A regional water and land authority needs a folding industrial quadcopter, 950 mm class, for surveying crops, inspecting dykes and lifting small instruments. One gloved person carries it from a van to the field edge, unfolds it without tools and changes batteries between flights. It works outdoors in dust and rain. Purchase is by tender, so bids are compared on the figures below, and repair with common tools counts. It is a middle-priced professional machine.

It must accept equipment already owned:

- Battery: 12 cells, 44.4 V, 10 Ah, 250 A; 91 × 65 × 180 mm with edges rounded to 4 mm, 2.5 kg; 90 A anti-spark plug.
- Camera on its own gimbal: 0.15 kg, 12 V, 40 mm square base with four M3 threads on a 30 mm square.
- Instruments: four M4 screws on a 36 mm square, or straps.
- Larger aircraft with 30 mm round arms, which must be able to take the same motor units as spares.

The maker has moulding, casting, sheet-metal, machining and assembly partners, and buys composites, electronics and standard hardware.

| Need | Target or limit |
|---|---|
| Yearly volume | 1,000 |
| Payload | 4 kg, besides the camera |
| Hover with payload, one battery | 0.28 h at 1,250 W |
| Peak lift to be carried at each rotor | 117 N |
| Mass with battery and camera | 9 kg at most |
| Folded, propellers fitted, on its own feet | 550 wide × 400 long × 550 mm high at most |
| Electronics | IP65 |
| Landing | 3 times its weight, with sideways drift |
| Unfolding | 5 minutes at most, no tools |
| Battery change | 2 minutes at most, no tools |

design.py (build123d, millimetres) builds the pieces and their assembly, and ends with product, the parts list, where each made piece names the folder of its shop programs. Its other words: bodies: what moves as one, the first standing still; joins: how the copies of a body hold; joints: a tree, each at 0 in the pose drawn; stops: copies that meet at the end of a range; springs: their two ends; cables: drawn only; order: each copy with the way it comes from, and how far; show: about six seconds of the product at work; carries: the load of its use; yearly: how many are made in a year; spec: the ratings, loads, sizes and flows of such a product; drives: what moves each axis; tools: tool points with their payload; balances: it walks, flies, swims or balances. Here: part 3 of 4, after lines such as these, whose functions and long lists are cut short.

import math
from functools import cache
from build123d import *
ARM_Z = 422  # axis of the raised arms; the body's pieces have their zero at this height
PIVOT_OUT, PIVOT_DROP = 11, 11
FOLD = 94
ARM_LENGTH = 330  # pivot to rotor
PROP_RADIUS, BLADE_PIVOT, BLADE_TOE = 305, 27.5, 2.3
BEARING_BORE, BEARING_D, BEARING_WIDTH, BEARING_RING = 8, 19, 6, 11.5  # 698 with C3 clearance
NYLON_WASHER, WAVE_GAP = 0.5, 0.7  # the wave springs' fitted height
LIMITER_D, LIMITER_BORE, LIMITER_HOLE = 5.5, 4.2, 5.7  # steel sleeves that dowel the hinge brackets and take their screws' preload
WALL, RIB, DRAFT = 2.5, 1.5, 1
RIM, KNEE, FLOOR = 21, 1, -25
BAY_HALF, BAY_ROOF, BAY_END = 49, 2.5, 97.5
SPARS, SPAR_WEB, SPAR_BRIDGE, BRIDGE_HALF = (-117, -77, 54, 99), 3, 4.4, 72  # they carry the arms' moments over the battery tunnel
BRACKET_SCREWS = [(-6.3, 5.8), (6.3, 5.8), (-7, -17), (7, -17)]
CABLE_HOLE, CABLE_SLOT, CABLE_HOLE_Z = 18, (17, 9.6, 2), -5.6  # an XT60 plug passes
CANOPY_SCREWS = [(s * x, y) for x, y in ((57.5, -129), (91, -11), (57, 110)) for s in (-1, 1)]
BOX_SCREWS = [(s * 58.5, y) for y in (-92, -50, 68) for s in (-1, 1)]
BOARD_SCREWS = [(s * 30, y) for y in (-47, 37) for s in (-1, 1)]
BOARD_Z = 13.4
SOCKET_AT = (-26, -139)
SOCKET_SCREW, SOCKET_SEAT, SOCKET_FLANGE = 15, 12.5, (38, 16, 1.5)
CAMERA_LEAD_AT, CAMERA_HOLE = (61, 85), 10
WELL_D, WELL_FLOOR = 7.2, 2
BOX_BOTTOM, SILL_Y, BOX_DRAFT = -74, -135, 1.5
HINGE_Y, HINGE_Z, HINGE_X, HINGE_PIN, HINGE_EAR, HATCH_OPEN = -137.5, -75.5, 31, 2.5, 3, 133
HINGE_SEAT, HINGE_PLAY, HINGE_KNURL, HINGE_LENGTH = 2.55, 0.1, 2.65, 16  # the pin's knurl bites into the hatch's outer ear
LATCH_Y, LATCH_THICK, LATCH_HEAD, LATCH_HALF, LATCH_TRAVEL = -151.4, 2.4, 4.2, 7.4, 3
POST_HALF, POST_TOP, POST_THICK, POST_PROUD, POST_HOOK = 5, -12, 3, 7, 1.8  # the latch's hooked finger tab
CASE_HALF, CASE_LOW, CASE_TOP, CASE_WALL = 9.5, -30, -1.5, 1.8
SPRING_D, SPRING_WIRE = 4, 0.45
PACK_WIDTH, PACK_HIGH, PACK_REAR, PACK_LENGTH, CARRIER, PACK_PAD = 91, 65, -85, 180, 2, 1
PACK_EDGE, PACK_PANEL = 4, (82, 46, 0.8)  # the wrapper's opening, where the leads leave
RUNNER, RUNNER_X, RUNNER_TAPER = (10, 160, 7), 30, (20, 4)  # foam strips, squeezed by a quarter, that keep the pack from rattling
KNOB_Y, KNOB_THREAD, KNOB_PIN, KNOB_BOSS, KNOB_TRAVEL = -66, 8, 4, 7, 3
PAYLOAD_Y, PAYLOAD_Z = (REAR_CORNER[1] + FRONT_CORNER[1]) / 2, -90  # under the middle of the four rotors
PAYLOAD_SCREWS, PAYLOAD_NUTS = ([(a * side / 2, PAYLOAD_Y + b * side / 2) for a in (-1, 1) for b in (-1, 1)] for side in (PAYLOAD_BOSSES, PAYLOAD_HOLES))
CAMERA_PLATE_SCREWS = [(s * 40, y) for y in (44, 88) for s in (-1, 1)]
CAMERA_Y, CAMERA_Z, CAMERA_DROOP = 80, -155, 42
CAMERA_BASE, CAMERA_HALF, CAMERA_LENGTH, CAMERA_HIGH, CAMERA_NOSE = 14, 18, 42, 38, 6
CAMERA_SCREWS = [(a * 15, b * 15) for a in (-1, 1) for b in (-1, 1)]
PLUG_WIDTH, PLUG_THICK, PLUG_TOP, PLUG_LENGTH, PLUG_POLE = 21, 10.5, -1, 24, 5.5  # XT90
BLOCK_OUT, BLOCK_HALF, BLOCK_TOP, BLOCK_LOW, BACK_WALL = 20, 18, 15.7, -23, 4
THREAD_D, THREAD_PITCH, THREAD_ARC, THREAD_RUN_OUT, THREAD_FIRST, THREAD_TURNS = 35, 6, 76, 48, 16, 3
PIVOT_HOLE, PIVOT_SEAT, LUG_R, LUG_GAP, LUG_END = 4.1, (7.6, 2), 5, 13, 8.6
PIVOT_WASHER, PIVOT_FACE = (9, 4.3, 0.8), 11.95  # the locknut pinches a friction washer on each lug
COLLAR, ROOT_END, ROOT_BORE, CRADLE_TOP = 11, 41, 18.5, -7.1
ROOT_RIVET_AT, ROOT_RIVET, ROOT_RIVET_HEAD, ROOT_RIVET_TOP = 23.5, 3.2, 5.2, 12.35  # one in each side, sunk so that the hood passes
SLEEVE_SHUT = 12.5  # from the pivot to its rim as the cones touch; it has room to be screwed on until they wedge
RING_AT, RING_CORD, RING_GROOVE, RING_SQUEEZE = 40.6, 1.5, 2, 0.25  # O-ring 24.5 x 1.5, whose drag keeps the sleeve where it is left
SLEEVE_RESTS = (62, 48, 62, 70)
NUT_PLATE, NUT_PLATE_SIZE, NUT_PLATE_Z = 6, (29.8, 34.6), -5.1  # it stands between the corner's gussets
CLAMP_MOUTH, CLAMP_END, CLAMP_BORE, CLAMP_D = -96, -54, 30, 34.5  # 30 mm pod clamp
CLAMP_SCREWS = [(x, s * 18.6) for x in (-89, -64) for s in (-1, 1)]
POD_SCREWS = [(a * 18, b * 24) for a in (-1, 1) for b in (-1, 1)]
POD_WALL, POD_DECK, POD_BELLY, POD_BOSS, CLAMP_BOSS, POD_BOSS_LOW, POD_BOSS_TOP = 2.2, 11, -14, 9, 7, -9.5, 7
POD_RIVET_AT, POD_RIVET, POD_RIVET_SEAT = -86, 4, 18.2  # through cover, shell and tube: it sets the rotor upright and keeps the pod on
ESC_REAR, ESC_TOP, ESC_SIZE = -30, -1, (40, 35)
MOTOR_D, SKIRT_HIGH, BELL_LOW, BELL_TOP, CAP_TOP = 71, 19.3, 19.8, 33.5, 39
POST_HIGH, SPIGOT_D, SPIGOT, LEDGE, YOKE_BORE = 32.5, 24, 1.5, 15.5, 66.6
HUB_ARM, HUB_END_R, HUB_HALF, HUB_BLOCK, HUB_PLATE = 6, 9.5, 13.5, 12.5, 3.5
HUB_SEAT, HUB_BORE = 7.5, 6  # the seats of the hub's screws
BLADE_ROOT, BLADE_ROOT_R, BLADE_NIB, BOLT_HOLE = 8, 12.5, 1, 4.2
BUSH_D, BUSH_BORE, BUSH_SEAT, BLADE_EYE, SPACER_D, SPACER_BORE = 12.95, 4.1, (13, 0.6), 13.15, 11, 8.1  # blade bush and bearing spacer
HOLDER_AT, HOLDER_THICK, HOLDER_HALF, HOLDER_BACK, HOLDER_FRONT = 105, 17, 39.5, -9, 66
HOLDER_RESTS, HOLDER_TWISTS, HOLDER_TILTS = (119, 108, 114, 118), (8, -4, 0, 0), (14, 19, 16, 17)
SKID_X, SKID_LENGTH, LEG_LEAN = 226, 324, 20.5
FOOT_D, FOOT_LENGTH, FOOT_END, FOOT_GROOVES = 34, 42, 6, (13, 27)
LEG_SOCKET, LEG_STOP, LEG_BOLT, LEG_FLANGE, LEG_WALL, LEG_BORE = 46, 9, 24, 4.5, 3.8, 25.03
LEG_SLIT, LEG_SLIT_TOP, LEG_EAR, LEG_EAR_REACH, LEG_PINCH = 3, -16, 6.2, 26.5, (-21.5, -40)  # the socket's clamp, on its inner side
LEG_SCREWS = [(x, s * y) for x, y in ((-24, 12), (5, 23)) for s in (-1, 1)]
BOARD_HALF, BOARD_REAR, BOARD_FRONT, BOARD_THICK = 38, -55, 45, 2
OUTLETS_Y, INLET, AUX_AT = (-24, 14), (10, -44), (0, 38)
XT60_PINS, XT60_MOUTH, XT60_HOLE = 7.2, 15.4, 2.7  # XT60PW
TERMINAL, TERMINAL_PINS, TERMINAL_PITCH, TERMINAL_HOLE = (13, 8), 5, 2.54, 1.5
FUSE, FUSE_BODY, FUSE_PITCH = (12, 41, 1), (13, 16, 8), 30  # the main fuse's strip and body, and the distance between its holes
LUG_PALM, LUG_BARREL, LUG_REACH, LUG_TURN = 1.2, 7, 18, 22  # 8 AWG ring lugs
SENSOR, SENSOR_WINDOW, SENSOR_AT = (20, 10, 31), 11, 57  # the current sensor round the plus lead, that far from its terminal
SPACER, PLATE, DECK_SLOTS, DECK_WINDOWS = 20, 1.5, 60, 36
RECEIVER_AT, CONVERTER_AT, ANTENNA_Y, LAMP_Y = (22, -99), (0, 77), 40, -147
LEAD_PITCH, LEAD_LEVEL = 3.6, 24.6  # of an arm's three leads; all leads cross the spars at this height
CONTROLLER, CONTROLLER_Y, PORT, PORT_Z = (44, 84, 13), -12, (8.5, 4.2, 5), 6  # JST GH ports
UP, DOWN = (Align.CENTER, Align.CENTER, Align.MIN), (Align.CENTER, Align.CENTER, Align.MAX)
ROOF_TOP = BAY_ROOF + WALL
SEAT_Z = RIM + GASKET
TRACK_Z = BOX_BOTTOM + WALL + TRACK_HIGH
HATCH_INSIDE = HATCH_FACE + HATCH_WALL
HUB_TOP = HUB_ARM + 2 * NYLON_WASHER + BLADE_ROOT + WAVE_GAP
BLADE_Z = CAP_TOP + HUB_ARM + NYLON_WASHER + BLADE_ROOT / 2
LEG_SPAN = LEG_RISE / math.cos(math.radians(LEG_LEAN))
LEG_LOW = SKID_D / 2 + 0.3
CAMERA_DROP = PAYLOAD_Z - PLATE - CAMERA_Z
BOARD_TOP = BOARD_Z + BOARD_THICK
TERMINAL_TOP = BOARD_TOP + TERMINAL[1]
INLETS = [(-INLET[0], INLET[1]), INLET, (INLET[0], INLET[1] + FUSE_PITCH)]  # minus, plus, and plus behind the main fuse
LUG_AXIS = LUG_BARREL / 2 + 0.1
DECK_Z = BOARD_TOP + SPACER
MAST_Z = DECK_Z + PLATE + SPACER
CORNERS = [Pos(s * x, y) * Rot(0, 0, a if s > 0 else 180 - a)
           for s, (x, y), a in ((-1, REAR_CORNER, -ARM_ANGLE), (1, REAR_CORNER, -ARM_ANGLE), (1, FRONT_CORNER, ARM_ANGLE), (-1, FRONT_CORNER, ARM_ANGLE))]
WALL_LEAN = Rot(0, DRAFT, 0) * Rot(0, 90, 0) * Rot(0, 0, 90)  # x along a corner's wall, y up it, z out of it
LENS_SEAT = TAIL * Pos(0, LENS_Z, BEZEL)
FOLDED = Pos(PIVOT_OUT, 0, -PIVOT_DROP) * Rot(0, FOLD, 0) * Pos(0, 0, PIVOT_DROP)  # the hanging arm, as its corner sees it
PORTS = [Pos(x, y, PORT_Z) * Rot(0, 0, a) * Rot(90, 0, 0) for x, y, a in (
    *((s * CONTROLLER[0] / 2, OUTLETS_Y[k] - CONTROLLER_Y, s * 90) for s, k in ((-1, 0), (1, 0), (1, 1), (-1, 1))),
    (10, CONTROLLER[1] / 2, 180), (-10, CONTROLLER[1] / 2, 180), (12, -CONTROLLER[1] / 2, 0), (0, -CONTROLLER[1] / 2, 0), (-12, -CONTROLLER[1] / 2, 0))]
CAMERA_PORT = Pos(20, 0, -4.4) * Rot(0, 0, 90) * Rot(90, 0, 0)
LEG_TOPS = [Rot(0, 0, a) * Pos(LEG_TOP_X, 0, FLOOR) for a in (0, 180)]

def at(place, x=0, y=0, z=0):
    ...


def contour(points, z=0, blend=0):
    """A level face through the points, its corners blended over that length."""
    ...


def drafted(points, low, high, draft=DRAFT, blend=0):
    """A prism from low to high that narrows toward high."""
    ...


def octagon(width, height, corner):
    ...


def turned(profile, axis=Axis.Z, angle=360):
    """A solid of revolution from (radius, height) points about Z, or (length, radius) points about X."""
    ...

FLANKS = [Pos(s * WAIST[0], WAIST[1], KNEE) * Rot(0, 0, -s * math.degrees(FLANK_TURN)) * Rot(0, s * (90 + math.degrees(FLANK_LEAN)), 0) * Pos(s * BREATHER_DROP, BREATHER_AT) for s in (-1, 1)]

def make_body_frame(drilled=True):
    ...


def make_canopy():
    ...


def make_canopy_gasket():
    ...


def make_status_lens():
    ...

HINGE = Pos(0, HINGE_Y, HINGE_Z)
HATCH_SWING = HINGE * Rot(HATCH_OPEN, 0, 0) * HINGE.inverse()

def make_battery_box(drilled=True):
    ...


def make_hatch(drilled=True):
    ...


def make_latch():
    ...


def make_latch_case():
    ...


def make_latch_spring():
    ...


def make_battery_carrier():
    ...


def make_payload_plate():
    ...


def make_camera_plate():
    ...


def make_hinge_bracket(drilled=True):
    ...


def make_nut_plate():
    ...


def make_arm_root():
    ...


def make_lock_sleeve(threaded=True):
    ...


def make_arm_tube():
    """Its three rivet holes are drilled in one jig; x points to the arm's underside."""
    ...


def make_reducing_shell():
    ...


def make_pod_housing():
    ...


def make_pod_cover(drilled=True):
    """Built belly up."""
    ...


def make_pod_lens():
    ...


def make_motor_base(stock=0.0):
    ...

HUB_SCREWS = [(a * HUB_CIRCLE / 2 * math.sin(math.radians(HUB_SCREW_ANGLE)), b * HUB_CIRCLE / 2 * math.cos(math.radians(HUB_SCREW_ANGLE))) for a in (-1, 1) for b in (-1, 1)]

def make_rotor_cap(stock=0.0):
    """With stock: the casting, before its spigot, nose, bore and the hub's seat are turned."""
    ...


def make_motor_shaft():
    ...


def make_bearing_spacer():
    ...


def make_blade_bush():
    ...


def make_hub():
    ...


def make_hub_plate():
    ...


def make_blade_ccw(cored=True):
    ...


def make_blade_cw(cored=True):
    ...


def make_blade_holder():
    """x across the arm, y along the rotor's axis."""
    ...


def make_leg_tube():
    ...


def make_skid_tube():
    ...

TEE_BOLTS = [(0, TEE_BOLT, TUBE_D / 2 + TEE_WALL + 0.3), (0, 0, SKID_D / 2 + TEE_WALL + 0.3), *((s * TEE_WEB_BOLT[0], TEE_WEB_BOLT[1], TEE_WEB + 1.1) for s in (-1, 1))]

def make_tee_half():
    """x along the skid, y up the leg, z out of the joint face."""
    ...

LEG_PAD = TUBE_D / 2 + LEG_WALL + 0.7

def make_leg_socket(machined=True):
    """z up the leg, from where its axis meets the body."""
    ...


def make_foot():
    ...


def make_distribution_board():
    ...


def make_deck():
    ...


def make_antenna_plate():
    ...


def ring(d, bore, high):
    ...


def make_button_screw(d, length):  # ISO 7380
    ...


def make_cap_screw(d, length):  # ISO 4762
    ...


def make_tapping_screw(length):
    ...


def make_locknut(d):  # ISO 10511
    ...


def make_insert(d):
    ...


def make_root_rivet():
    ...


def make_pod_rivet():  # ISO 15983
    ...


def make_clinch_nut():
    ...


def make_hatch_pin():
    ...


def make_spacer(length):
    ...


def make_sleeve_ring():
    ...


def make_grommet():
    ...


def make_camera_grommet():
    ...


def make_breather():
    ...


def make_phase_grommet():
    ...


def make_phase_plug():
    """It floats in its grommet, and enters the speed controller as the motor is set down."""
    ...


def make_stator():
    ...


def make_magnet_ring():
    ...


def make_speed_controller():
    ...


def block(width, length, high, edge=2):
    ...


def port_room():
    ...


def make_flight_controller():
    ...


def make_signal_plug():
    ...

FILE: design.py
def make_battery():
    with BuildPart() as p:
        Box(PACK_WIDTH, PACK_LENGTH, PACK_HIGH, align=(Align.CENTER, Align.MIN, Align.MIN))
        fillet(p.edges(), PACK_EDGE)
        with BuildSketch(Plane.XZ):
            with Locations((0, PACK_HIGH - PACK_EDGE - PACK_PANEL[1] / 2 - 1)):
                RectangleRounded(*PACK_PANEL[:2], 18)
        extrude(amount=-PACK_PANEL[2], mode=Mode.SUBTRACT)
    return p.part


def make_battery_pad():
    with BuildPart() as p:
        with BuildSketch():
            RectangleRounded(PACK_WIDTH - 2 * PACK_EDGE, PACK_LENGTH - 2 * PACK_EDGE, 4)
        extrude(amount=PACK_PAD)
    return p.part


def make_runner():
    width, length, high = RUNNER
    with BuildPart() as p:
        with BuildSketch(Plane.YZ):
            Polygon((-length / 2, 0), (-length / 2, RUNNER_TAPER[1] - high), (RUNNER_TAPER[0] - length / 2, -high), (length / 2, -high), (length / 2, 0), align=None)
        extrude(amount=width / 2, both=True)
    return p.part


def make_terminal():
    with BuildPart() as p:
        add(block(TERMINAL[0], TERMINAL[0], TERMINAL[1], 1))
        with Locations((0, 0, TERMINAL[1])):
            Cylinder(2.5, TERMINAL[1] - 0.3, align=DOWN, mode=Mode.SUBTRACT)
    return p.part


def make_main_fuse():
    """Its strip lies on two terminals, and its body hangs between them."""
    with BuildPart() as p:
        with BuildSketch():
            RectangleRounded(*FUSE[:2], 2)
            with GridLocations(0, FUSE_PITCH, 1, 2):
                Circle(2.65, mode=Mode.SUBTRACT)
        extrude(amount=FUSE[2])
        Box(*FUSE_BODY)
    return p.part


def make_current_sensor():
    with BuildPart() as p:
        add(block(*SENSOR))
        with Locations((0, 0, TERMINAL_TOP + LUG_AXIS - ROOF_TOP - 1)):
            Cylinder(SENSOR_WINDOW / 2, 2 * SENSOR[1], rotation=(90, 0, 0), mode=Mode.SUBTRACT)
    return p.part


def make_lug():
    with BuildPart() as p:
        with BuildSketch():
            Circle(5)
            Rectangle(LUG_BARREL - 2, 12, align=(Align.CENTER, Align.MAX))
            Circle(2.65, mode=Mode.SUBTRACT)
        extrude(amount=LUG_PALM)
        with Locations((0, -LUG_REACH, LUG_AXIS)):
            Cylinder(LUG_BARREL / 2, 10, rotation=(-90, 0, 0), align=UP)
    return p.part


def make_main_plug():
    with BuildPart() as p:
        add(drafted(octagon(PLUG_WIDTH + 1, PLUG_THICK + 1, 1.5), 0, 9 - PLUG_LENGTH, 0.5))
        add(drafted(octagon(PLUG_WIDTH, PLUG_THICK, 1.5), 9 - PLUG_LENGTH, -PLUG_LENGTH, 7))
        with Locations([(0, s * (PLUG_THICK / 2 + 0.5), z) for s in (-1, 1) for z in (-9, -11.5)]):
            Box(13, 1, 1, mode=Mode.SUBTRACT)
        with Locations([(0, s * (PLUG_THICK / 2 - 0.6), z) for s in (-1, 1) for z in (-17.5, -20)]):
            Box(11, 1.4, 1)
        extrude(plug_nose(), 8)
    return p.part


def plug_nose():
    """The keyed outline of an XT90."""
    w, t = PLUG_WIDTH / 2 - 1.2, PLUG_THICK / 2 - 1.2
    return contour([(-w, -t), (w - 2.5, -t), (w, 2.5 - t), (w, t - 2.5), (w - 2.5, t), (-w, t)])


def make_main_socket():
    with BuildPart() as p:
        Box(PLUG_WIDTH, PLUG_THICK, RIM - PLUG_TOP, align=UP)
        with BuildSketch(Plane.XY.offset(SOCKET_SEAT - PLUG_TOP)):  # flange and solder cups
            RectangleRounded(*SOCKET_FLANGE[:2], 3)
            with GridLocations(2 * SOCKET_SCREW, 0, 2, 1):
                Circle(1.6, mode=Mode.SUBTRACT)
        extrude(amount=SOCKET_FLANGE[2])
        with Locations([(s * PLUG_POLE, 0, RIM - PLUG_TOP) for s in (-1, 1)]):
            Cylinder(3, 6.5, align=UP)
        extrude(plug_nose(), 8.2, mode=Mode.SUBTRACT)
    return p.part


def make_balance_plug():
    with BuildPart() as p:
        Box(19, 20, 7.5, align=(Align.CENTER, Align.MAX, Align.CENTER))
        with Locations((0, -20, 0)):
            Box(18, 4, 4.6, align=(Align.CENTER, Align.MAX, Align.CENTER))
        with Locations([(2.5 * k, -23, z) for k in range(-3, 4) for z in (-1.8, 1.8)]):
            Box(1.2, 4, 1.6, mode=Mode.SUBTRACT)
    return p.part


def make_arm_socket():
    """XT60PW, its mouth toward +x."""
    with BuildPart() as p:
        Box(XT60_MOUTH + 2, 15.6, 8.2, align=(Align.MAX, Align.CENTER, Align.MIN))
        with Locations((0, 0, 4.1)):
            Box(7.2, 13.2, 5.8, align=(Align.MAX, Align.CENTER, Align.CENTER), mode=Mode.SUBTRACT)
    return p.part


def make_arm_plug():
    with BuildPart() as p:
        Box(12, 15.6, 8.2, align=(Align.MIN, Align.CENTER, Align.MIN))
        with Locations((0, 0, 4.1)):
            Box(7, 13.23, 5.8, align=(Align.MAX, Align.CENTER, Align.CENTER))
    return p.part


def make_knob_body():
    with BuildPart() as p:
        Cylinder(KNOB_THREAD / 2, KNOB_BOSS + 2, align=UP)
        with BuildSketch():
            RegularPolygon(5, 6, major_radius=False)
        extrude(amount=-5)
        add(turned([(0, -5), (KNOB_PIN / 2 + 0.03, -5), (KNOB_PIN / 2 + 0.03, -2), (3, -2), (3, 1 + KNOB_TRAVEL), (KNOB_PIN / 2 + 0.03, 1 + KNOB_TRAVEL), (KNOB_PIN / 2 + 0.03, 12), (0, 12)]), mode=Mode.SUBTRACT)
    return p.part


def make_knob_pin():
    r, top = KNOB_PIN / 2, TRACK_Z + CARRIER - 0.2 - BOX_BOTTOM + KNOB_BOSS
    with BuildPart() as p:
        add(turned([(0, -14), (7, -14), (8, -13), (8, -11), (4.5, -8), (4.5, -5), (r, -5), (r, KNOB_TRAVEL - 2), (2.9, KNOB_TRAVEL - 2), (2.9, KNOB_TRAVEL), (r, KNOB_TRAVEL),
                    (r, top - 0.4), (r - 0.4, top), (0, top)]))
    return p.part


def make_camera_base():
    with BuildPart() as p:
        with BuildSketch():
            RectangleRounded(40, 40, 5)
        extrude(amount=-8)
        Cylinder(13, CAMERA_BASE, align=DOWN)
        with Locations(CAMERA_SCREWS):
            Cylinder(1.5, 6.5, align=DOWN, mode=Mode.SUBTRACT)
        with Locations(CAMERA_PORT):
            add(port_room(), mode=Mode.SUBTRACT)
    return p.part


def make_camera_yoke():
    side = -CAMERA_HALF - 0.5
    with BuildPart() as p:
        with Locations((0, 0, -CAMERA_BASE - 0.05)):
            Cylinder(13, 10, align=DOWN)
            with Locations((0, 0, -2)):
                Box(14, 9 - side, 7, align=(Align.CENTER, Align.MAX, Align.MAX))
        with Locations((0, side - 2, -CAMERA_DROP)):
            Box(14, 7, CAMERA_DROP - CAMERA_BASE - 4, align=(Align.CENTER, Align.MAX, Align.MIN))
        with BuildSketch(Plane.XZ.offset(-side)):
            with Locations((0, -CAMERA_DROP)):
                Circle(11.5)
        extrude(amount=10)
        with BuildSketch(Plane.XZ.offset(-side)):
            with Locations((0, -CAMERA_DROP)):
                Circle(10)
        extrude(amount=11.5)
    return p.part


def make_camera_head():
    """The lens looks along -x."""
    with BuildPart() as p:
        with Locations((-3, 0, 0)):
            Box(CAMERA_LENGTH, 2 * CAMERA_HALF, CAMERA_HIGH)
        fillet(p.edges().filter_by(Axis.Y), 9)
        chamfer(p.edges().group_by(Axis.Y)[0] + p.edges().group_by(Axis.Y)[-1], 2)
        with BuildSketch(Plane.YZ.offset(-CAMERA_LENGTH / 2 - 2)):
            RectangleRounded(28, 28, 8)
        extrude(amount=-CAMERA_NOSE, taper=6)
        with BuildSketch(Plane.YZ.offset(-CAMERA_LENGTH / 2 - 2 - CAMERA_NOSE)):
            Circle(9)
        extrude(amount=1.5, mode=Mode.SUBTRACT)
        with Locations([(-3, -CAMERA_HALF, z) for z in range(-3, 15, 3)]):  # cooling ribs
            Box(26, 4, 1.4, mode=Mode.SUBTRACT)
        with Locations([(-3, y, CAMERA_HIGH / 2) for y in range(-14, 9, 3)]):
            Box(22, 1.4, 3, mode=Mode.SUBTRACT)
        with Locations((-19, -CAMERA_HALF, 2)):  # the well of a case screw
            Cylinder(1.6, 4, rotation=(90, 0, 0), mode=Mode.SUBTRACT)
        with Locations((0, -CAMERA_HALF + 2, 0)):
            Cylinder(6, 2.45, rotation=(90, 0, 0), align=UP)
    return p.part


# ================================================================ where things stand
BODY = Pos(0, 0, ARM_Z)
OVER, ALONG = Rot(180, 0, 0), Rot(0, 90, 0)  # z turned down; z turned onto x
TO_LEFT, TO_RIGHT = Rot(-90, 0, 0), Rot(90, 0, 0)  # z turned onto +y; onto -y
corners = [BODY * c for c in CORNERS]
walls = [c * WALL_LEAN for c in corners]
pivots = [c * Pos(PIVOT_OUT, 0, -PIVOT_DROP) for c in corners]
arms = [c * FOLDED for c in corners]

pods = [a * Pos(ARM_LENGTH, 0, 0) for a in arms]
STROKES = [(rest - SLEEVE_SHUT) / THREAD_PITCH * 360 for rest in SLEEVE_RESTS]
rotors = [p * Rot(0, 0, -twist * BLADE_Z / (ARM_LENGTH - HOLDER_AT)) for p, twist in zip(pods, HOLDER_TWISTS)]
holders = [a * Pos(rest, 0, 0) * Rot(-twist, 0, 0) * Rot(0, -tilt, 0) * Plane.YZ.location for a, rest, twist, tilt in zip(arms, HOLDER_RESTS, HOLDER_TWISTS, HOLDER_TILTS)]
hubs = [p * Pos(0, 0, CAP_TOP) * Rot(0, 0, 90) for p in rotors]
blades = [[p * Pos(0, s * BLADE_PIVOT, BLADE_Z) * Rot(0, 0, 180 + s * BLADE_TOE) for s in (1, -1)] for p in rotors]
legs = [Rot(0, 0, a) * Pos(SKID_X, 0, FOOT_D / 2) * Rot(0, -LEG_LEAN, 0) for a in (0, 180)]
tees = [leg * Plane.YZ.location for leg in legs]
hatch = BODY * HATCH_SWING
knob = BODY * Pos(0, KNOB_Y, BOX_BOTTOM - KNOB_BOSS)
gimbal = BODY * Pos(0, CAMERA_Y, PAYLOAD_Z - PLATE)
head = gimbal * Pos(0, 0, -CAMERA_DROP) * Rot(0, -CAMERA_DROOP, 0)
main_plug = BODY * Pos(*SOCKET_AT, PLUG_TOP)
balance_plug = BODY * Pos(-20, -155, -80) * Rot(0, 0, 25) * Rot(42, 0, 0) * Rot(0, -25, 0)
outlets = [BODY * Pos(s * BOARD_HALF, OUTLETS_Y[k], BOARD_TOP) * Rot(0, 0, 90 - 90 * s) for s, k in ((-1, 0), (1, 0), (1, 1), (-1, 1))]
controller = BODY * Pos(0, CONTROLLER_Y, DECK_Z + PLATE)
ports = [*(controller * port for port in PORTS), gimbal * CAMERA_PORT]
lugs = [BODY * Pos(x, y, z) * Rot(0, 0, -LUG_TURN) for (x, y), z in zip(INLETS, (TERMINAL_TOP, TERMINAL_TOP + FUSE[2]))]  # minus, and plus on the fuse's strip
sensor = lugs[1] * Pos(0, -SENSOR_AT, ROOF_TOP - TERMINAL_TOP - FUSE[2])
hatch_pins = [BODY * HINGE * Rot(0, s * 90, 0) * Pos(0, 0, HINGE_X - HINGE_LENGTH / 2) for s in (-1, 1)]

if __name__ == "__main__":
    insert3, insert4, locknut3, locknut4 = make_insert(3), make_insert(4), make_locknut(3), make_locknut(4)
    m3x6, m3x8, m3x12, m3x30, m3x35 = (make_button_screw(3, n) for n in (6, 8, 12, 30, 35))
    m4x12, m4x20, m5x8 = (make_button_screw(*s) for s in ((4, 12), (4, 20), (5, 8)))
    cap12, cap25, cap40, pivot_bolt, tapper = *(make_cap_screw(*s) for s in ((3, 12), (3, 25), (3, 40), (4, 40))), make_tapping_screw(9.5)
    bracket, nut_plate, grommet, root, sleeve, arm_tube = make_hinge_bracket(), make_nut_plate(), make_grommet(), make_arm_root(), make_lock_sleeve(), make_arm_tube()
    shell, housing, cover, pod_lens, esc = make_reducing_shell(), make_pod_housing(), make_pod_cover(), make_pod_lens(), make_speed_controller()
    base, stator, magnets, cap, shaft = make_motor_base(), make_stator(), make_magnet_ring(), make_rotor_cap(), make_motor_shaft()
    outer_ring, inner_ring = ring(BEARING_D, BEARING_RING + 0.1, BEARING_WIDTH), ring(BEARING_RING, BEARING_BORE, BEARING_WIDTH)
    hub, hub_plate, ccw, cw, holder = make_hub(), make_hub_plate(), make_blade_ccw(), make_blade_cw(), make_blade_holder()
    shaft_washer, blade_washer, wave_spring, sealing_washer = ring(10, 5.3, 1), ring(19, 13.4, NYLON_WASHER), ring(18.6, 13.4, WAVE_GAP), ring(7, 3.2, NYLON_WASHER)
    limiter, pivot_washer, bearing_spring, clinch_nut = ring(LIMITER_D + 0.06, LIMITER_BORE, WALL + BACK_WALL), ring(*PIVOT_WASHER), ring(18.6, 15.6, WAVE_GAP), make_clinch_nut()
    root_rivet, pod_rivet, phase_plug = make_root_rivet(), make_pod_rivet(), make_phase_plug()
    hinge_pin, bush, bearing_spacer = make_hatch_pin(), make_blade_bush(), make_bearing_spacer()
    leg_tube, skid_tube, tee, leg_socket, foot = make_leg_tube(), make_skid_tube(), make_tee_half(), make_leg_socket(), make_foot()
    spacer, arm_socket, arm_plug, terminal = make_spacer(SPACER), make_arm_socket(), make_arm_plug(), make_terminal()
    phase_grommet, signal_plug, sleeve_ring, breather, runner, lug = make_phase_grommet(), make_signal_plug(), make_sleeve_ring(), make_breather(), make_runner(), make_lug()
    bearings = (POD_DECK, POST_HIGH - BEARING_WIDTH)
    assembly = Compound(children=[
        BODY * make_body_frame(),  # Body frame-1
        BODY * make_canopy(),  # Canopy-1
        BODY * Pos(0, 0, RIM) * make_canopy_gasket(),  # Canopy gasket-1
        *[BODY * Pos(x, y, SEAT_Z + WELL_FLOOR) * sealing_washer for x, y in CANOPY_SCREWS],  # Sealing washer
        *[BODY * Pos(x, y, SEAT_Z + WELL_FLOOR + NYLON_WASHER) * m3x8 for x, y in CANOPY_SCREWS],  # Canopy screw
        *[BODY * Pos(x, y, z) * insert3 for spots, z in ((CANOPY_SCREWS, SEAT_Z), (BOARD_SCREWS, BOARD_Z)) for x, y in spots],  # Insert M3
        *[BODY * Pos(x, y, z) * OVER * insert3 for spots, z in ((BOX_SCREWS, FLOOR), (PAYLOAD_SCREWS + CAMERA_PLATE_SCREWS, PAYLOAD_Z)) for x, y in spots],  # Insert M3
        *[BODY * top * Pos(x, y) * OVER * insert4 for top in LEG_TOPS for x, y in LEG_SCREWS],  # Insert M4
        knob * OVER * make_insert(KNOB_THREAD),  # Insert M8-1
        *[BODY * flank * Pos(0, 0, -WALL) * breather for flank in FLANKS],  # Breather
        BODY * Pos(*CAMERA_LEAD_AT, FLOOR) * make_camera_grommet(),  # Camera grommet-1
        *[BODY * Pos(s * RUNNER_X, PACK_REAR + PACK_LENGTH / 2, BAY_ROOF) * runner for s in (-1, 1)],  # Runner
        BODY * LENS_SEAT * make_status_lens(),  # Status lens-1
        BODY * Pos(0, LAMP_Y, ROOF_TOP) * block(12, 8, 14, 1),  # Status lamp-1
        BODY * make_battery_box(),  # Battery box-1
        *[BODY * Pos(x, y, FLOOR - WALL) * OVER * m3x8 for x, y in BOX_SCREWS],  # Box screw
        hatch * make_hatch(),  # Hatch-1
        hatch * make_latch(),  # Latch-1
        hatch * make_latch_case(),  # Latch case-1
        hatch * Pos(0, HATCH_INSIDE + SPRING_D / 2 + 0.4, CASE_LOW + CASE_WALL) * make_latch_spring(),  # Latch spring-1
        *[place * hinge_pin for place in hatch_pins],  # Hatch pin
        BODY * Pos(0, 0, TRACK_Z) * make_battery_carrier(),  # Battery carrier-1
        BODY * Pos(0, PACK_REAR + PACK_LENGTH / 2, TRACK_Z + CARRIER) * make_battery_pad(),  # Battery pad-1
        BODY * Pos(0, PACK_REAR, TRACK_Z + CARRIER + PACK_PAD) * make_battery(),  # Battery-1
        main_plug * make_main_plug(),  # Battery plug-1
        main_plug * make_main_socket(),  # Battery socket-1
        *[BODY * Pos(SOCKET_AT[0] + s * SOCKET_SCREW, SOCKET_AT[1], SOCKET_SEAT + SOCKET_FLANGE[2]) * tapper for s in (-1, 1)],  # Socket screw
        balance_plug * make_balance_plug(),  # Balance plug-1
        knob * make_knob_body(),  # Knob body-1
        knob * make_knob_pin(),  # Knob pin-1
        BODY * Pos(0, 0, PAYLOAD_Z - PLATE) * make_payload_plate(),  # Payload plate-1
        *[BODY * Pos(x, y, PAYLOAD_Z) * clinch_nut for x, y in PAYLOAD_NUTS],  # Payload nut
        BODY * Pos(0, 0, PAYLOAD_Z - PLATE) * make_camera_plate(),  # Camera plate-1
        *[BODY * Pos(x, y, PAYLOAD_Z - PLATE) * OVER * m3x6 for x, y in PAYLOAD_SCREWS + CAMERA_PLATE_SCREWS],  # Payload screw
        gimbal * make_camera_base(),  # Camera base-1
        gimbal * make_camera_yoke(),  # Camera yoke-1
        gimbal * Pos(0, -CAMERA_HALF - 10.5, -CAMERA_DROP) * TO_RIGHT * ring(23, 20, 1.5),  # Camera ring-1
        head * make_camera_head(),  # Camera head-1
        *[gimbal * Pos(x, y, PLATE) * m3x6 for x, y in CAMERA_SCREWS],  # Camera screw
        BODY * Pos(0, 0, BOARD_Z) * make_distribution_board(),  # Distribution board-1
        *[BODY * Pos(x, y, BOARD_TOP) * terminal for x, y in INLETS],  # Inlet terminal
        BODY * Pos(INLET[0], INLET[1] + FUSE_PITCH / 2, TERMINAL_TOP) * make_main_fuse(),  # Main fuse-1
        sensor * make_current_sensor(),  # Current sensor-1
        *[place * lug for place in lugs],  # Ring lug
        *[place * m5x8 for place in (*(p * Pos(0, 0, LUG_PALM) for p in lugs), BODY * Pos(*INLETS[2], TERMINAL_TOP + FUSE[2]))],  # Terminal screw
        *[place * arm_socket for place in outlets],  # Arm socket
        *[place * arm_plug for place in outlets],  # Arm plug
        *[BODY * Pos(x, y, BOARD_TOP) * spacer for x, y in BOARD_SCREWS],  # Spacer
        BODY * Pos(0, 0, DECK_Z) * make_deck(),  # Deck-1
        *[BODY * Pos(x, y, DECK_Z + PLATE) * spacer for x, y in BOARD_SCREWS[2:]],  # Spacer
        BODY * Pos(0, 0, MAST_Z) * make_antenna_plate(),  # Antenna plate-1
        *[BODY * Pos(x, y, (DECK_Z if y < 0 else MAST_Z) + PLATE) * m3x6 for x, y in BOARD_SCREWS],  # Deck screw
        controller * make_flight_controller(),  # Flight controller-1
        *[port * signal_plug for port in ports],  # Signal plug
        BODY * Pos(0, ANTENNA_Y, MAST_Z + PLATE) * block(40, 40, 12, 15),  # Satellite antenna-1
        BODY * Pos(*RECEIVER_AT, ROOF_TOP) * block(38, 26, 10),  # Receiver-1
        BODY * Pos(*CONVERTER_AT, ROOF_TOP) * block(44, 28, 12),  # Power module-1
        *[c * bracket for c in corners],  # Hinge bracket
        *[w * Pos(0, 0, -WALL - NUT_PLATE) * nut_plate for w in walls],  # Nut plate
        *[w * Pos(x, y, -WALL) * limiter for w in walls for x, y in BRACKET_SCREWS],  # Limiter
        *[w * Pos(x, y, BACK_WALL) * m4x12 for w in walls for x, y in BRACKET_SCREWS],  # Bracket screw
        *[w * Pos(0, CABLE_HOLE_Z, BACK_WALL) * grommet for w in walls],  # Grommet
        *[p * Pos(0, BLOCK_HALF - PIVOT_SEAT[1], 0) * TO_LEFT * pivot_bolt for p in pivots],  # Pivot bolt
        *[p * Pos(0, -BLOCK_HALF, 0) * TO_RIGHT * locknut4 for p in pivots],  # Pivot nut
        *[a * root for a in arms],  # Arm root
        *[a * Pos(COLLAR, 0, 0) * ALONG * arm_tube for a in arms],  # Arm tube
        *[a * Pos(ROOT_RIVET_AT, 0, 0) * side * Pos(0, 0, ROOT_RIVET_TOP) * root_rivet for a in arms for side in (TO_LEFT, TO_RIGHT)],  # Root rivet
        *[p * side * Pos(0, 0, PIVOT_FACE) * pivot_washer for p in pivots for side in (TO_LEFT, TO_RIGHT)],  # Pivot washer
        *[a * Pos(rest, 0, 0) * Rot(turns, 0, 0) * ALONG * sleeve for a, rest, turns in zip(arms, SLEEVE_RESTS, STROKES)],  # Lock sleeve
        *[a * Pos(rest + RING_AT, 0, 0) * ALONG * sleeve_ring for a, rest in zip(arms, SLEEVE_RESTS)],  # Sleeve ring
        *[p * Rot(a, 0, 0) * shell for p in pods for a in (0, 180)],  # Reducing shell
        *[p * housing for p in pods],  # Pod housing
        *[p * OVER * cover for p in pods],  # Pod cover
        *[p * OVER * Pos(POD_RIVET_AT, 0, POD_RIVET_SEAT) * pod_rivet for p in pods],  # Pod rivet
        *[p * OVER * pod_lens for p in pods],  # Pod lens
        *[p * esc for p in pods],  # Speed controller
        *[p * Pos(x, y, POD_BOSS_TOP) * m3x12 for p in pods for x, y in CLAMP_SCREWS],  # Clamp screw
        *[p * Pos(x, y, POD_BOSS_LOW) * OVER * cap25 for p in pods for x, y in POD_SCREWS],  # Motor screw
        *[p * base for p in pods],  # Motor base
        *[p * phase_grommet for p in pods],  # Phase grommet
        *[p * phase_plug for p in pods],  # Phase plug
        *[p * stator for p in pods],  # Stator
        *[p * Pos(0, 0, z) * outer_ring for p in pods for z in bearings],  # Bearing outer ring
        *[p * Pos(0, 0, z) * inner_ring for p in pods for z in bearings],  # Bearing inner ring
        *[p * Pos(0, 0, POD_DECK + BEARING_WIDTH) * bearing_spacer for p in pods],  # Bearing spacer
        *[p * Pos(0, 0, bearings[1] - WAVE_GAP) * bearing_spring for p in pods],  # Bearing spring
        *[p * magnets for p in pods],  # Magnet ring
        *[p * cap for p in rotors],  # Rotor cap
        *[p * shaft for p in pods],  # Motor shaft
        *[p * Pos(0, 0, POD_DECK - 1) * shaft_washer for p in pods],  # Shaft washer
        *[p * Pos(0, 0, POD_DECK - 1) * OVER * m5x8 for p in pods],  # Shaft screw
        *[h * hub for h in hubs],  # Hub
        *[h * Pos(x, y, HUB_SEAT) * cap12 for h in hubs for x, y in HUB_SCREWS],  # Hub screw
        *[h * Pos(0, 0, HUB_TOP) * hub_plate for h in hubs],  # Hub plate
        *[b * ccw for pair in blades[0::2] for b in pair],  # Blade CCW
        *[b * cw for pair in blades[1::2] for b in pair],  # Blade CW
        *[b * Pos(0, 0, z) * blade_washer for pair in blades for b in pair for z in (-BLADE_ROOT / 2 - NYLON_WASHER, BLADE_ROOT / 2)],  # Blade washer
        *[b * Pos(0, 0, BLADE_ROOT / 2 + NYLON_WASHER) * wave_spring for pair in blades for b in pair],  # Wave spring
        *[b * Pos(0, 0, -BLADE_ROOT / 2 - NYLON_WASHER - BUSH_SEAT[1]) * bush for pair in blades for b in pair],  # Blade bush
        *[b * Pos(0, 0, BLADE_ROOT / 2 + NYLON_WASHER + WAVE_GAP + HUB_PLATE) * m4x20 for pair in blades for b in pair],  # Blade bolt
        *[place * holder for place in holders],  # Blade holder
        *[leg * Pos(0, 0, LEG_SPAN) * leg_socket for leg in legs],  # Leg socket
        *[BODY * top * Pos(x, y, -LEG_FLANGE) * OVER * m4x12 for top in LEG_TOPS for x, y in LEG_SCREWS],  # Leg screw
        *[leg * Pos(0, 0, LEG_LOW) * leg_tube for leg in legs],  # Leg tube
        *[leg * Pos(0, -LEG_PAD - 0.05, LEG_SPAN - LEG_BOLT) * TO_RIGHT * cap40 for leg in legs],  # Leg bolt
        *[leg * Pos(0, LEG_PAD + 0.05, LEG_SPAN - LEG_BOLT) * TO_LEFT * locknut3 for leg in legs],  # Leg nut
        *[leg * Pos(LEG_PINCH[0], -LEG_EAR - 0.02, LEG_SPAN + LEG_PINCH[1]) * TO_RIGHT * m4x20 for leg in legs],  # Pinch bolt
        *[leg * Pos(LEG_PINCH[0], LEG_EAR + 0.02, LEG_SPAN + LEG_PINCH[1]) * TO_LEFT * locknut4 for leg in legs],  # Pinch nut
        *[leg * Pos(0, -SKID_LENGTH / 2, 0) * TO_LEFT * skid_tube for leg in legs],  # Skid tube
        *[t * Rot(0, a, 0) * tee for t in tees for a in (0, 180)],  # Tee half
        *[t * Pos(*TEE_BOLTS[0]) * m3x35 for t in tees],  # Tee leg bolt
        *[t * Pos(*TEE_BOLTS[1]) * m3x30 for t in tees],  # Tee skid bolt
        *[t * Pos(*spot) * m3x12 for t in tees for spot in TEE_BOLTS[2:]],  # Tee web bolt
        *[t * Pos(x, y, -z) * OVER * locknut3 for t in tees for x, y, z in TEE_BOLTS],  # Tee nut
        *[leg * Rot(0, 0, a) * Pos(0, SKID_LENGTH / 2 + FOOT_END, 0) * TO_RIGHT * foot for leg in legs for a in (0, 180)],  # Foot
    ])


# ================================================================ the product
def xyz(place, x=0, y=0, z=0):
    return [round(v, 3) for v in at(place, x, y, z)]


def way(place, x=0, y=0, z=0):
    return [round(v, 5) for v in (at(place, x, y, z) - place.position).normalized()]


def of(piece, arm, each=1):
    """The copies of a piece on arm or leg 0, 1, ..."""
    return [f"{piece}-{arm * each + k + 1}" for k in range(each)]


def blade_names(arm):
    return of("Blade CW" if arm % 2 else "Blade CCW", arm // 2, 2)


def made(folder, material, finish, **more):
    return {"folder": folder, "material": material, "finish": finish, **more}


def unit(name, finish, grams, **more):
    return {"bought": name, "finish": finish, "grams": grams, **more}


def thread(male, d, pitch, start, end):
    return {"male": male, "d": d, "pitch": pitch, "from": list(start), "to": list(end)}


def cable(d, finish, *corners):
    """A lead through (body, point) corners, each rounded to a good three diameters."""
    points = [Vector(p) for _, p in corners]
    ways = [(b - a).normalized() for a, b in zip(points, points[1:])]
    through = [(corners[0][0], points[0], ways[0])]
    for (before, _), (body, _), p, u, v in zip(corners, corners[1:], points[1:], ways, ways[1:]):
        reach = 3.2 * d * math.tan(math.radians(u.get_angle(v)) / 2)
        first, second = body if isinstance(body, tuple) else (body, body)
        through += [(first, p - u * reach, u), (second, p + v * reach, v)]
    through.append((corners[-1][0], points[-1], ways[-1]))
    return {"d": d, "finish": finish, "through": [[body, [round(c, 2) for c in p], [round(c, 4) for c in u]] for body, p, u in through]}


def fixed(*points):
    return [("frame", at(BODY, *p)) for p in points]


def plugged(port):
    return "frame", at(ports[port], z=2.5)


def arm_lead(k, d, finish, start, across, over=0, in_tube=4):
    """Over a spar, down to the grommet, over the pivot and along the tube to the speed controller; as the arm rises, the spare length slides into the tube."""
    arm = f"arm {k + 1}"
    knee = -(CABLE_HOLE_Z + PIVOT_DROP) + (in_tube + PIVOT_DROP) * math.cos(math.radians(FOLD))
    dive = [at(corners[k], x, across, z) for x, z in ((-52, LEAD_LEVEL + over), (-20, LEAD_LEVEL), (-20, CABLE_HOLE_Z))]
    return cable(d, finish, *(("frame", p) for p in (*start, *dive)), (("frame", arm), at(arms[k], knee, across, in_tube)),
                 (arm, at(pods[k], CLAMP_MOUTH, across, in_tube)), (arm, at(pods[k], CLAMP_END + 6, across, -4)), (arm, at(pods[k], ESC_REAR, across, -4)))


def camera_lead(side, *start):
    """Down through the floor's grommet, and under the camera plate to the camera's plug."""
    x, y, end = CAMERA_LEAD_AT[0], CAMERA_LEAD_AT[1] + side * LEAD_PITCH / 2, at(ports[-1], side * LEAD_PITCH / 2, 0, 2.5)
    return cable(3, "black rubber", *fixed(*start, (x, y, end.Z - ARM_Z)), ("frame", end + (14, 0, 0)), ("frame", end))


def put(names, direction, travel=40, **more):
    return {"put": names if isinstance(names, list) else [names], "from": list(direction), "travel": travel, **more}


def group(name, first, *steps):
    return {"group": name, "steps": [{"put": [first]}, *steps]}


def many(piece, first, last):
    return [f"{piece}-{k}" for k in range(first, last + 1)]


ABOVE, BELOW, AFT = (0, 0, 1), (0, 0, -1), (0, -1, 0)
NYLON, BLACK, ANODISED = "PA6-GF30", "#26272b plastic", "#202023 anodised"
CARBON = {"material": "carbon fibre", "finish": "#303033 plastic"}
MOTOR = "frameless outrunner motor 6215, 24N28P, 150 rpm/V, for 12 to 14 cells, 52 A peak"
GIMBAL = "camera on a two-axis gimbal with a servo motor in each axis, 12 V 4 W"
KNOB = "index plunger M8, pin 4, sprung"
PAYLOAD, THRUST = 4, 117  # kg; newtons of one rotor at its peak
SPREAD, FREED, BLADE_SWING, HOLDER_LIFT, TUCKED = 90 + BLADE_TOE, 20, (194, 198), 140, 120
BLADE_JOINTS = [f"blade {n}{s}" for n in range(1, 5) for s in "ab"]
bodies, joins, joints, stops, drives, leads = {"frame": ["Body frame-1"]}, [], [], [], [], []
hinge_steps, arm_steps, propeller_steps, leg_steps = [], [], [], []

for k, (corner, wall, pivot, arm, pod) in enumerate(zip(corners, walls, pivots, arms, pods)):
    n = k + 1
    up, down, out, left, right = way(pod, z=1), way(pod, z=-1), way(pod, x=1), way(pod, y=1), way(pod, y=-1)
    outers, inners, shells, washers = of("Bearing outer ring", k, 2), of("Bearing inner ring", k, 2), of("Reducing shell", k, 2), of("Blade washer", k, 4)
    rivets, pivot_washers, limiters = of("Root rivet", k, 2), of("Pivot washer", k, 2), of("Limiter", k, 4)
    bodies[f"arm {n}"] = [*(f"{p}-{n}" for p in ("Arm root", "Arm tube", "Pod housing", "Pod cover", "Pod rivet", "Pod lens", "Speed controller", "Motor base", "Phase grommet", "Phase plug", "Stator", "Bearing spring")),
                          *rivets, *pivot_washers, *shells, *outers, *of("Clamp screw", k, 4), *of("Motor screw", k, 4)]
    bodies[f"sleeve {n}"], bodies[f"holder {n}"] = [f"Lock sleeve-{n}", f"Sleeve ring-{n}"], [f"Blade holder-{n}"]
    bodies[f"rotor {n}"] = [*(f"{p}-{n}" for p in ("Rotor cap", "Magnet ring", "Motor shaft", "Bearing spacer", "Shaft washer", "Shaft screw", "Hub", "Hub plate")),
                            *inners, *washers, *of("Wave spring", k, 2), *of("Blade bush", k, 2), *of("Hub screw", k, 4), *of("Blade bolt", k, 2)]
    joins += [[f"Arm root-{n}", f"Arm tube-{n}", "glue"],  # epoxy on the plug and in the cradle, so that the tube is bonded inside and out
              *([r, f"Arm root-{n}", "stake"] for r in rivets), [f"Pod rivet-{n}", f"Arm tube-{n}", "stake"],
              *([w, f"Arm root-{n}", "glue"] for w in pivot_washers), *([c, f"Hinge bracket-{n}", "press"] for c in (*limiters, f"Grommet-{n}")),
              *([s, f"Arm tube-{n}", "glue"] for s in shells), [f"Nut plate-{n}", "Body frame-1", "glue"],  # nut plate and bracket are bedded in sealant
              [f"Pod lens-{n}", f"Pod cover-{n}", "glue"], [f"Speed controller-{n}", f"Pod cover-{n}", "glue"],
              [f"Phase grommet-{n}", f"Motor base-{n}", "press"], [f"Stator-{n}", f"Motor base-{n}", "glue"], [f"Magnet ring-{n}", f"Rotor cap-{n}", "glue"], [f"Motor shaft-{n}", f"Rotor cap-{n}", "press"],
              [outers[0], f"Motor base-{n}", "press"], *([r, f"Motor shaft-{n}", "press"] for r in inners),  # the upper outer ring slides, and its spring preloads both bearings
              [f"Phase plug-{n}", f"Stator-{n}", "solder"], [f"Phase plug-{n}", f"Speed controller-{n}", "press"],  # plugged in
              [f"Arm socket-{n}", "Distribution board-1", "solder"], [f"Arm plug-{n}", f"Arm socket-{n}", "press"]]  # plugged in
    raised = {f"fold {n}": -FOLD}
    joints += [{"name": f"fold {n}", "type": "hinge", "on": "frame", "moves": f"arm {n}", "at": xyz(pivot), "axis": left, "range": [-FOLD, 0], "holds_by": "hand"},
               # The sleeve slides anywhere along the tube and is screwed only over its last three turns; shut, its cone holds it
               {"name": f"lock {n}", "type": "screw", "on": f"arm {n}", "moves": f"sleeve {n}", "at": xyz(arm), "axis": way(arm, x=-1), "pitch": THREAD_PITCH,
                "range": [0, STROKES[k]], "after": raised, "holds_by": [f"Sleeve ring-{n}", f"Arm tube-{n}"]},
               # A hand pulls the holder off and lays it aside before the blades are spread
               {"name": f"holder {n}", "type": "slide", "on": f"arm {n}", "moves": f"holder {n}", "at": xyz(arm, HOLDER_AT), "axis": up, "range": [0, HOLDER_LIFT], "loose": True,
                "holds_by": [f"Blade holder-{n}", f"Arm tube-{n}"], "after": {**raised, f"blade {n}a": FREED, f"blade {n}b": FREED}},
               {"name": f"rotor {n}", "type": "hinge", "on": f"arm {n}", "moves": f"rotor {n}", "at": xyz(pod, z=BELL_TOP), "axis": down if k % 2 else up, "after": raised}]
    for j, (name, blade) in enumerate(zip(blade_names(k), blades[k])):
        joint = f"blade {n}{'ab'[j]}"
        bodies[joint] = [name]
        joints.append({"name": joint, "type": "hinge", "on": f"rotor {n}", "moves": joint, "at": xyz(blade), "axis": up if j else down, "range": [0, BLADE_SWING[(j + k) % 2]],
                       "after": raised, "holds_by": [washers[2 * j + 1], name]})
    stops += [{"joint": f"fold {n}", "at": -FOLD, "between": [f"Arm root-{n}", f"Hinge bracket-{n}"]},
              {"joint": f"fold {n}", "at": 0, "between": [f"Arm root-{n}", f"Hinge bracket-{n}"]},
              {"joint": f"lock {n}", "at": STROKES[k], "between": [f"Lock sleeve-{n}", f"Arm root-{n}"]}]
    drives.append({"joint": f"rotor {n}", "by": [f"Stator-{n}", f"Magnet ring-{n}"], "rated": 1.5, "peak": 3.3, "speed": 6200 * 6})
    side, end = (-1, 1, 1, -1)[k], (-1, -1, 1, 1)[k]
    for pole, finish in ((1, "#e0405a plastic"), (-1, "black rubber")):
        leads.append(arm_lead(k, 3.4, finish, [at(outlets[k], x, pole * XT60_PINS / 2, 4.1) for x in (12, 32 - 4 * pole * side * end)], pole * LEAD_PITCH))
    leads.append(arm_lead(k, 2.2, "white plastic", [at(ports[k], z=2.5), at(ports[k], z=38)], 0, over=4))
    hinge_steps += [put(f"Nut plate-{n}", ABOVE, 50), group(f"bracket {n}", f"Hinge bracket-{n}", put(limiters, way(wall, z=-1), 12)), put(f"@bracket {n}", way(wall, z=1), 20),
                    put(of("Bracket screw", k, 4), way(wall, z=1), 60)]
    arm_steps += [
        group(f"bell {n}", f"Rotor cap-{n}", put(f"Motor shaft-{n}", up), put(f"Magnet ring-{n}", down)),  # then balanced to G6.3 with dabs of epoxy
        group(f"phase plug {n}", f"Phase plug-{n}", put(f"Phase grommet-{n}", up, 12), put(f"Stator-{n}", up)),
        group(f"motor {n}", f"Motor base-{n}", put([outers[0], inners[0]], down), put(f"Bearing spacer-{n}", up), put(f"Bearing spring-{n}", up), put([outers[1], inners[1]], up), put(f"@phase plug {n}", up),
              put(f"@bell {n}", up), put(f"Shaft washer-{n}", down), put(f"Shaft screw-{n}", down)),
        group(f"cover {n}", f"Pod cover-{n}", put(f"Pod lens-{n}", up), put(f"Speed controller-{n}", up)),
        group(f"sleeve {n}", f"Lock sleeve-{n}", put(f"Sleeve ring-{n}", out, 10)),
        # The controller's leads are drawn through the tube as the cover goes on; their XT60 passes on edge between the root's rivets.
        group(f"arm {n}", f"Arm root-{n}", put(f"Arm tube-{n}", out), put([rivets[0], pivot_washers[0]], left), put([rivets[1], pivot_washers[1]], right), put(f"@sleeve {n}", out, 260),
              put(shells[0], up), put(shells[1], down), put(f"@cover {n}", down), put(f"Pod rivet-{n}", down), put(f"Pod housing-{n}", up), put(of("Clamp screw", k, 4), up),
              put(f"@motor {n}", up), put(of("Motor screw", k, 4), down)),
        # The plugs go through the bracket's slot, the slit grommet is closed round the leads and pressed in, and the arm is hung.
        put(f"Grommet-{n}", way(wall, z=1), 60),
        {"put": [f"@arm {n}"], "path": [[15 * v for v in way(corner, x=0.05, z=-1)], [100 * v for v in way(corner, x=1)]]}, put(f"Pivot bolt-{n}", left, 50), put(f"Pivot nut-{n}", right, 15)]
    propeller_steps += [  # built on the bench from two blades that weigh within 0.1 g of each other, balanced, and fitted as a unit
        group(f"blades {n}", f"Blade holder-{n}", *(put(name, way(blade, x=-1), 90) for name, blade in zip(blade_names(k), blades[k]))),
        group(f"propeller {n}", f"Hub-{n}", put(of("Blade bush", k, 2), up), put(washers[0::2], up), put(f"@blades {n}", up), put(washers[1::2], up), put(of("Wave spring", k, 2), up),
              put(f"Hub plate-{n}", up), put(of("Blade bolt", k, 2), up)),
        put(f"@propeller {n}", up), put(of("Hub screw", k, 4), up)]

for k, leg in enumerate(legs):
    n = k + 1
    outer, inner, fore, aft = way(leg, x=1), way(leg, x=-1), way(leg, y=1), way(leg, y=-1)
    halves, feet = of("Tee half", k, 2), of("Foot", k, 2)
    joins += [*([f, f"Skid tube-{n}", "press"] for f in feet), [f"Leg socket-{n}", f"Leg tube-{n}", "clamp"]]
    leg_steps += [group(f"leg {n}", halves[1], put(f"Skid tube-{n}", outer), put(f"Leg tube-{n}", outer), put(halves[0], outer),
                        put([f"Tee leg bolt-{n}", f"Tee skid bolt-{n}", *of("Tee web bolt", k, 2)], outer), put(of("Tee nut", k, 4), inner), put(feet[0], fore, 50), put(feet[1], aft, 50)),
                  put(f"Leg socket-{n}", BELOW), put(of("Leg screw", k, 4), BELOW, 12), put(f"@leg {n}", way(leg, z=-1), 50),
                  put([f"Leg bolt-{n}", f"Pinch bolt-{n}"], aft, 45), put([f"Leg nut-{n}", f"Pinch nut-{n}"], fore, 15)]

bodies.update({"hatch": ["Hatch-1", "Latch case-1", "Latch spring-1", *many("Hatch pin", 1, 2)], "latch": ["Latch-1"], "battery": ["Battery-1", "Battery pad-1", "Battery carrier-1"], "battery plug": ["Battery plug-1"],
               "balance plug": ["Balance plug-1"], "knob": ["Knob pin-1"], "yoke": ["Camera yoke-1", "Camera ring-1"], "camera": ["Camera head-1"]})
joins += [*([c, "Body frame-1", "press"] for c in (*many("Insert M3", 1, 16), *many("Insert M4", 1, 8))),  # knurled and melted in
          *([c, "Battery box-1", "press"] for c in (*many("Insert M3", 17, 24), "Insert M8-1")),  # knurled and melted in
          *([c, "Payload plate-1", "press"] for c in many("Payload nut", 1, 4)),
          *([c, "Hatch-1", "press"] for c in many("Hatch pin", 1, 2)), ["Camera grommet-1", "Body frame-1", "press"], ["Latch case-1", "Hatch-1", "weld"],
          *([c, "Body frame-1", "glue"] for c in ("Status lens-1", "Battery socket-1")),  # with silicone sealant
          *([c, "Body frame-1", "glue"] for c in ("Canopy gasket-1", *many("Breather", 1, 2), *many("Runner", 1, 2))),  # self-adhesive
          *([c, "Body frame-1", "glue"] for c in ("Status lamp-1", "Receiver-1", "Power module-1", "Current sensor-1")),  # on foam tape that is not drawn
          ["Flight controller-1", "Deck-1", "glue"], ["Satellite antenna-1", "Antenna plate-1", "glue"],  # on foam tape that is not drawn
          *([c, "Distribution board-1", "solder"] for c in many("Inlet terminal", 1, 3)), *(["Battery pad-1", c, "glue"] for c in ("Battery-1", "Battery carrier-1")),
          *([c, "Flight controller-1", "press"] for c in many("Signal plug", 1, len(PORTS))), [f"Signal plug-{len(ports)}", "Camera base-1", "press"]]  # plugged in and latched

joints += [
    {"name": "hatch", "type": "hinge", "on": "frame", "moves": "hatch", "at": xyz(BODY * HINGE), "axis": [1, 0, 0], "range": [-HATCH_OPEN, 0], "holds_by": "hand", "after": {"balance lead": TUCKED, "latch": LATCH_TRAVEL}},
    {"name": "latch", "type": "slide", "on": "hatch", "moves": "latch", "at": xyz(hatch, 0, LATCH_Y, POST_TOP), "axis": way(hatch, z=-1), "range": [0, LATCH_TRAVEL]},
    {"name": "knob", "type": "slide", "on": "frame", "moves": "knob", "at": xyz(knob), "axis": list(BELOW), "range": [0, KNOB_TRAVEL], "holds_by": ["Knob pin-1", "Knob body-1"]},  # its own spring holds it in
    {"name": "battery", "type": "slide", "on": "frame", "moves": "battery", "at": xyz(BODY, 0, 0, TRACK_Z), "axis": list(AFT), "range": [0, 260], "comes_out": True, "after": {"battery plug": 12, "knob": KNOB_TRAVEL, "balance lead": TUCKED}},
    {"name": "battery plug", "type": "slide", "on": "battery", "moves": "battery plug", "at": xyz(main_plug), "axis": list(BELOW), "range": [0, 12], "comes_out": True,
     "holds_by": ["Battery plug-1", "Battery socket-1"]},  # its sprung contacts hold it; once out it hangs on its leads
    {"name": "balance lead", "type": "hinge", "on": "battery", "moves": "balance plug", "at": xyz(BODY, -4, -119, -66), "axis": [-0.85, 0, 0.53], "range": [0, TUCKED], "slack": True},  # a limp lead that a finger tucks in
    {"name": "pan", "type": "hinge", "on": "frame", "moves": "yoke", "at": xyz(gimbal, z=-CAMERA_BASE), "axis": list(ABOVE), "range": [-240, 60]},
    {"name": "tilt", "type": "hinge", "on": "yoke", "moves": "camera", "at": xyz(head), "axis": [0, 1, 0], "range": [CAMERA_DROOP - 90, CAMERA_DROOP + 20]}]
stops += [{"joint": "hatch", "at": 0, "between": ["Hatch-1", "Battery box-1"]}, {"joint": "battery", "at": 0, "between": ["Battery carrier-1", "Battery box-1"]}]
drives += [{"joint": "pan", "by": ["Camera base-1", "Camera yoke-1"], "rated": 0.08, "peak": 0.15, "speed": 180},
           {"joint": "tilt", "by": ["Camera yoke-1", "Camera head-1"], "rated": 0.05, "peak": 0.1, "speed": 180}]

PLUG_FOOT, PORT_LEVEL = PLUG_TOP - PLUG_LENGTH, DECK_Z + PLATE + PORT_Z
for pole, finish, left, drop, high, place in ((-1, "black rubber", -45, -66, -38, lugs[0]), (1, "#e0405a plastic", -42, -56, -27, lugs[1])):
    x = SOCKET_AT[0] + pole * PLUG_POLE
    leads += [cable(6.3, finish, *(("battery", at(BODY, *p)) for p in ((36, PACK_REAR + PACK_PANEL[2], high + 5), (28, PACK_REAR - 11, high), (left, PACK_REAR - 8.5, drop))),
                    ("battery plug", at(BODY, x, SOCKET_AT[1], drop)), ("battery plug", at(BODY, x, SOCKET_AT[1], PLUG_FOOT))),
              cable(6.3, finish, *fixed((x, SOCKET_AT[1] + 3, LEAD_LEVEL), (x, SPARS[0] - 5, LEAD_LEVEL)), *(("frame", at(place, 0, -y, LUG_AXIS)) for y in (LUG_REACH + 10, LUG_REACH)))]
leads += [
    cable(3, "black rubber", ("battery", at(BODY, -8, PACK_REAR, -64)), ("battery", at(BODY, -14, -118, -65)), ("balance plug", at(balance_plug, y=14)), ("balance plug", at(balance_plug))),
    cable(3, "black rubber", *fixed((*AUX_AT, BOARD_TOP + 7), (AUX_AT[0], AUX_AT[1] + 6, LEAD_LEVEL + 2), (0, SPARS[2] + 8, LEAD_LEVEL + 2), (0, CONVERTER_AT[1] - 6, ROOF_TOP + 12))),
    cable(3, "black rubber", *fixed((10, CONVERTER_AT[1] - 6, ROOF_TOP + 12), (10, CONVERTER_AT[1] - 6, PORT_LEVEL)), plugged(4)),
    camera_lead(1, (22, CAMERA_LEAD_AT[1] + LEAD_PITCH / 2, 12), (CAMERA_LEAD_AT[0], CAMERA_LEAD_AT[1] + LEAD_PITCH / 2, 12)),
    camera_lead(-1, (RECEIVER_AT[0] + 10, RECEIVER_AT[1], ROOF_TOP + 10), (RECEIVER_AT[0] + 12, RECEIVER_AT[1] + 2, 28), (43, SPARS[1] + 5, 28), (43, SPARS[2] + 4, 28),
                (CAMERA_LEAD_AT[0], CAMERA_LEAD_AT[1] - LEAD_PITCH / 2, 25)),
    cable(2.5, "black rubber", *fixed((0, ANTENNA_Y + 20, MAST_Z + 6), (-3, 72, MAST_Z + 6), (-10, 72, PORT_LEVEL)), plugged(5)),
    cable(2.2, "white plastic", *fixed((16, RECEIVER_AT[1] + 4, ROOF_TOP + 10), (12, RECEIVER_AT[1] + 8, PORT_LEVEL)), plugged(6)),
    cable(2.2, "white plastic", *fixed((0, LAMP_Y + 4, 16), (0, -130, 18), (0, -112, 33), (0, -85, PORT_LEVEL)), plugged(7)),
    cable(2.2, "white plastic", ("frame", at(sensor, z=SENSOR[2])), *fixed((-12, -88, PORT_LEVEL)), plugged(8))]

order = [
    {"put": ["Body frame-1"]}, put(many("Insert M3", 1, 10), ABOVE), put(many("Insert M3", 11, 16) + many("Insert M4", 1, 8), BELOW),
    *(put(f"Breather-{k + 1}", way(flank, z=-1), 12) for k, flank in enumerate(FLANKS)), put([*many("Runner", 1, 2), "Camera grommet-1"], BELOW),
    put("Battery socket-1", ABOVE), put(many("Socket screw", 1, 2), ABOVE), put("Status lens-1", AFT), put(["Status lamp-1", "Receiver-1", "Power module-1", "Current sensor-1"], ABOVE), *hinge_steps,
    group("hatch", "Hatch-1", put("Latch spring-1", way(hatch, y=1)),
          {"put": ["Latch-1"], "path": [[(POST_HOOK + 0.4) * v for v in way(hatch, z=-1)], [40 * v for v in way(hatch, y=1)]]}, put("Latch case-1", way(hatch, y=1))),
    group("payload", "Payload plate-1", put(many("Payload nut", 1, 4), ABOVE)),
    group("gimbal", "Camera plate-1", put(["Camera base-1", "Camera yoke-1", "Camera ring-1", "Camera head-1"], BELOW), put(many("Camera screw", 1, 4), ABOVE)),
    group("bay", "Battery box-1", put([*many("Insert M3", 17, 24), "Insert M8-1"], BELOW), put("@hatch", AFT), put("Hatch pin-1", (-1, 0, 0)), put("Hatch pin-2", (1, 0, 0))),
    put("@bay", BELOW), put(many("Box screw", 1, 6), BELOW, 70), put("@payload", BELOW), put("@gimbal", BELOW), put(many("Payload screw", 1, 8), BELOW), *leg_steps, *arm_steps,
    group("board", "Distribution board-1", put(many("Inlet terminal", 1, 3) + many("Arm socket", 1, 4), ABOVE)), put("@board", ABOVE), put(many("Spacer", 1, 4), ABOVE),
    put("Main fuse-1", ABOVE), put(many("Ring lug", 1, 2), ABOVE), put(many("Terminal screw", 1, 3), ABOVE),
    *(put(f"Arm plug-{k + 1}", way(place, x=1), 12) for k, place in enumerate(outlets)),
    put("Deck-1", ABOVE), put(many("Deck screw", 1, 2) + many("Spacer", 5, 6), ABOVE), put("Flight controller-1", ABOVE, 60),
    *(put(f"Signal plug-{k + 1}", way(port, z=1), 8) for k, port in enumerate(ports)), put("Antenna plate-1", ABOVE), put(many("Deck screw", 3, 4), ABOVE), put("Satellite antenna-1", ABOVE),
    put("Canopy gasket-1", ABOVE, 60), put("Canopy-1", ABOVE, 70), put(many("Sealing washer", 1, 6), ABOVE), put(many("Canopy screw", 1, 6), ABOVE), *propeller_steps,
    group("battery", "Battery carrier-1", put("Battery pad-1", ABOVE), put("Battery-1", ABOVE)), put("@battery", AFT, 260),
    put(["Knob body-1", "Knob pin-1"], BELOW),
    put("Battery plug-1", BELOW, 12), put("Balance plug-1", AFT)]

# Every machine screw and spacer without a locknut carries a nylon locking patch
STANDARD = {"Canopy screw": "ISO7380 M3x8", "Box screw": "ISO7380 M3x8", "Camera screw": "ISO7380 M3x6", "Deck screw": "ISO7380 M3x6", "Bracket screw": "ISO7380 M4x12",
          "Pivot bolt": "ISO4762 M4x40", "Clamp screw": "ISO7380 M3x12", "Motor screw": "ISO4762 M3x25", "Shaft screw": "ISO7380 M5x8", "Hub screw": "ISO4762 M3x12",
          "Blade bolt": "ISO7380 M4x20", "Leg screw": "ISO7380 M4x12", "Leg bolt": "ISO4762 M3x40", "Tee leg bolt": "ISO7380 M3x35", "Tee skid bolt": "ISO7380 M3x30",
          "Tee web bolt": "ISO7380 M3x12", "Socket screw": "TAPPING 2.9x9.5", "Payload screw": "ISO7380 M3x6", "Pivot nut": "ISO10511 M4", "Leg nut": "ISO10511 M3",
          "Tee nut": "ISO10511 M3", "Insert M3": "INSERT M3x5", "Shaft washer": "ISO7089 M5", "Pinch bolt": "ISO7380 M4x20", "Pinch nut": "ISO10511 M4",
          "Sealing washer": "NYLON M3", "Pivot washer": "NYLON M4", "Terminal screw": "ISO7380 M5x8", "Payload nut": "CLINCH M4",
          "Sleeve ring": "ORING 24.5x1.5", "Bearing outer ring": "BEARING 698", "Bearing inner ring": "BEARING 698"}

product = {
    "name": "Folding industrial quadcopter",
    "yearly": 1000,
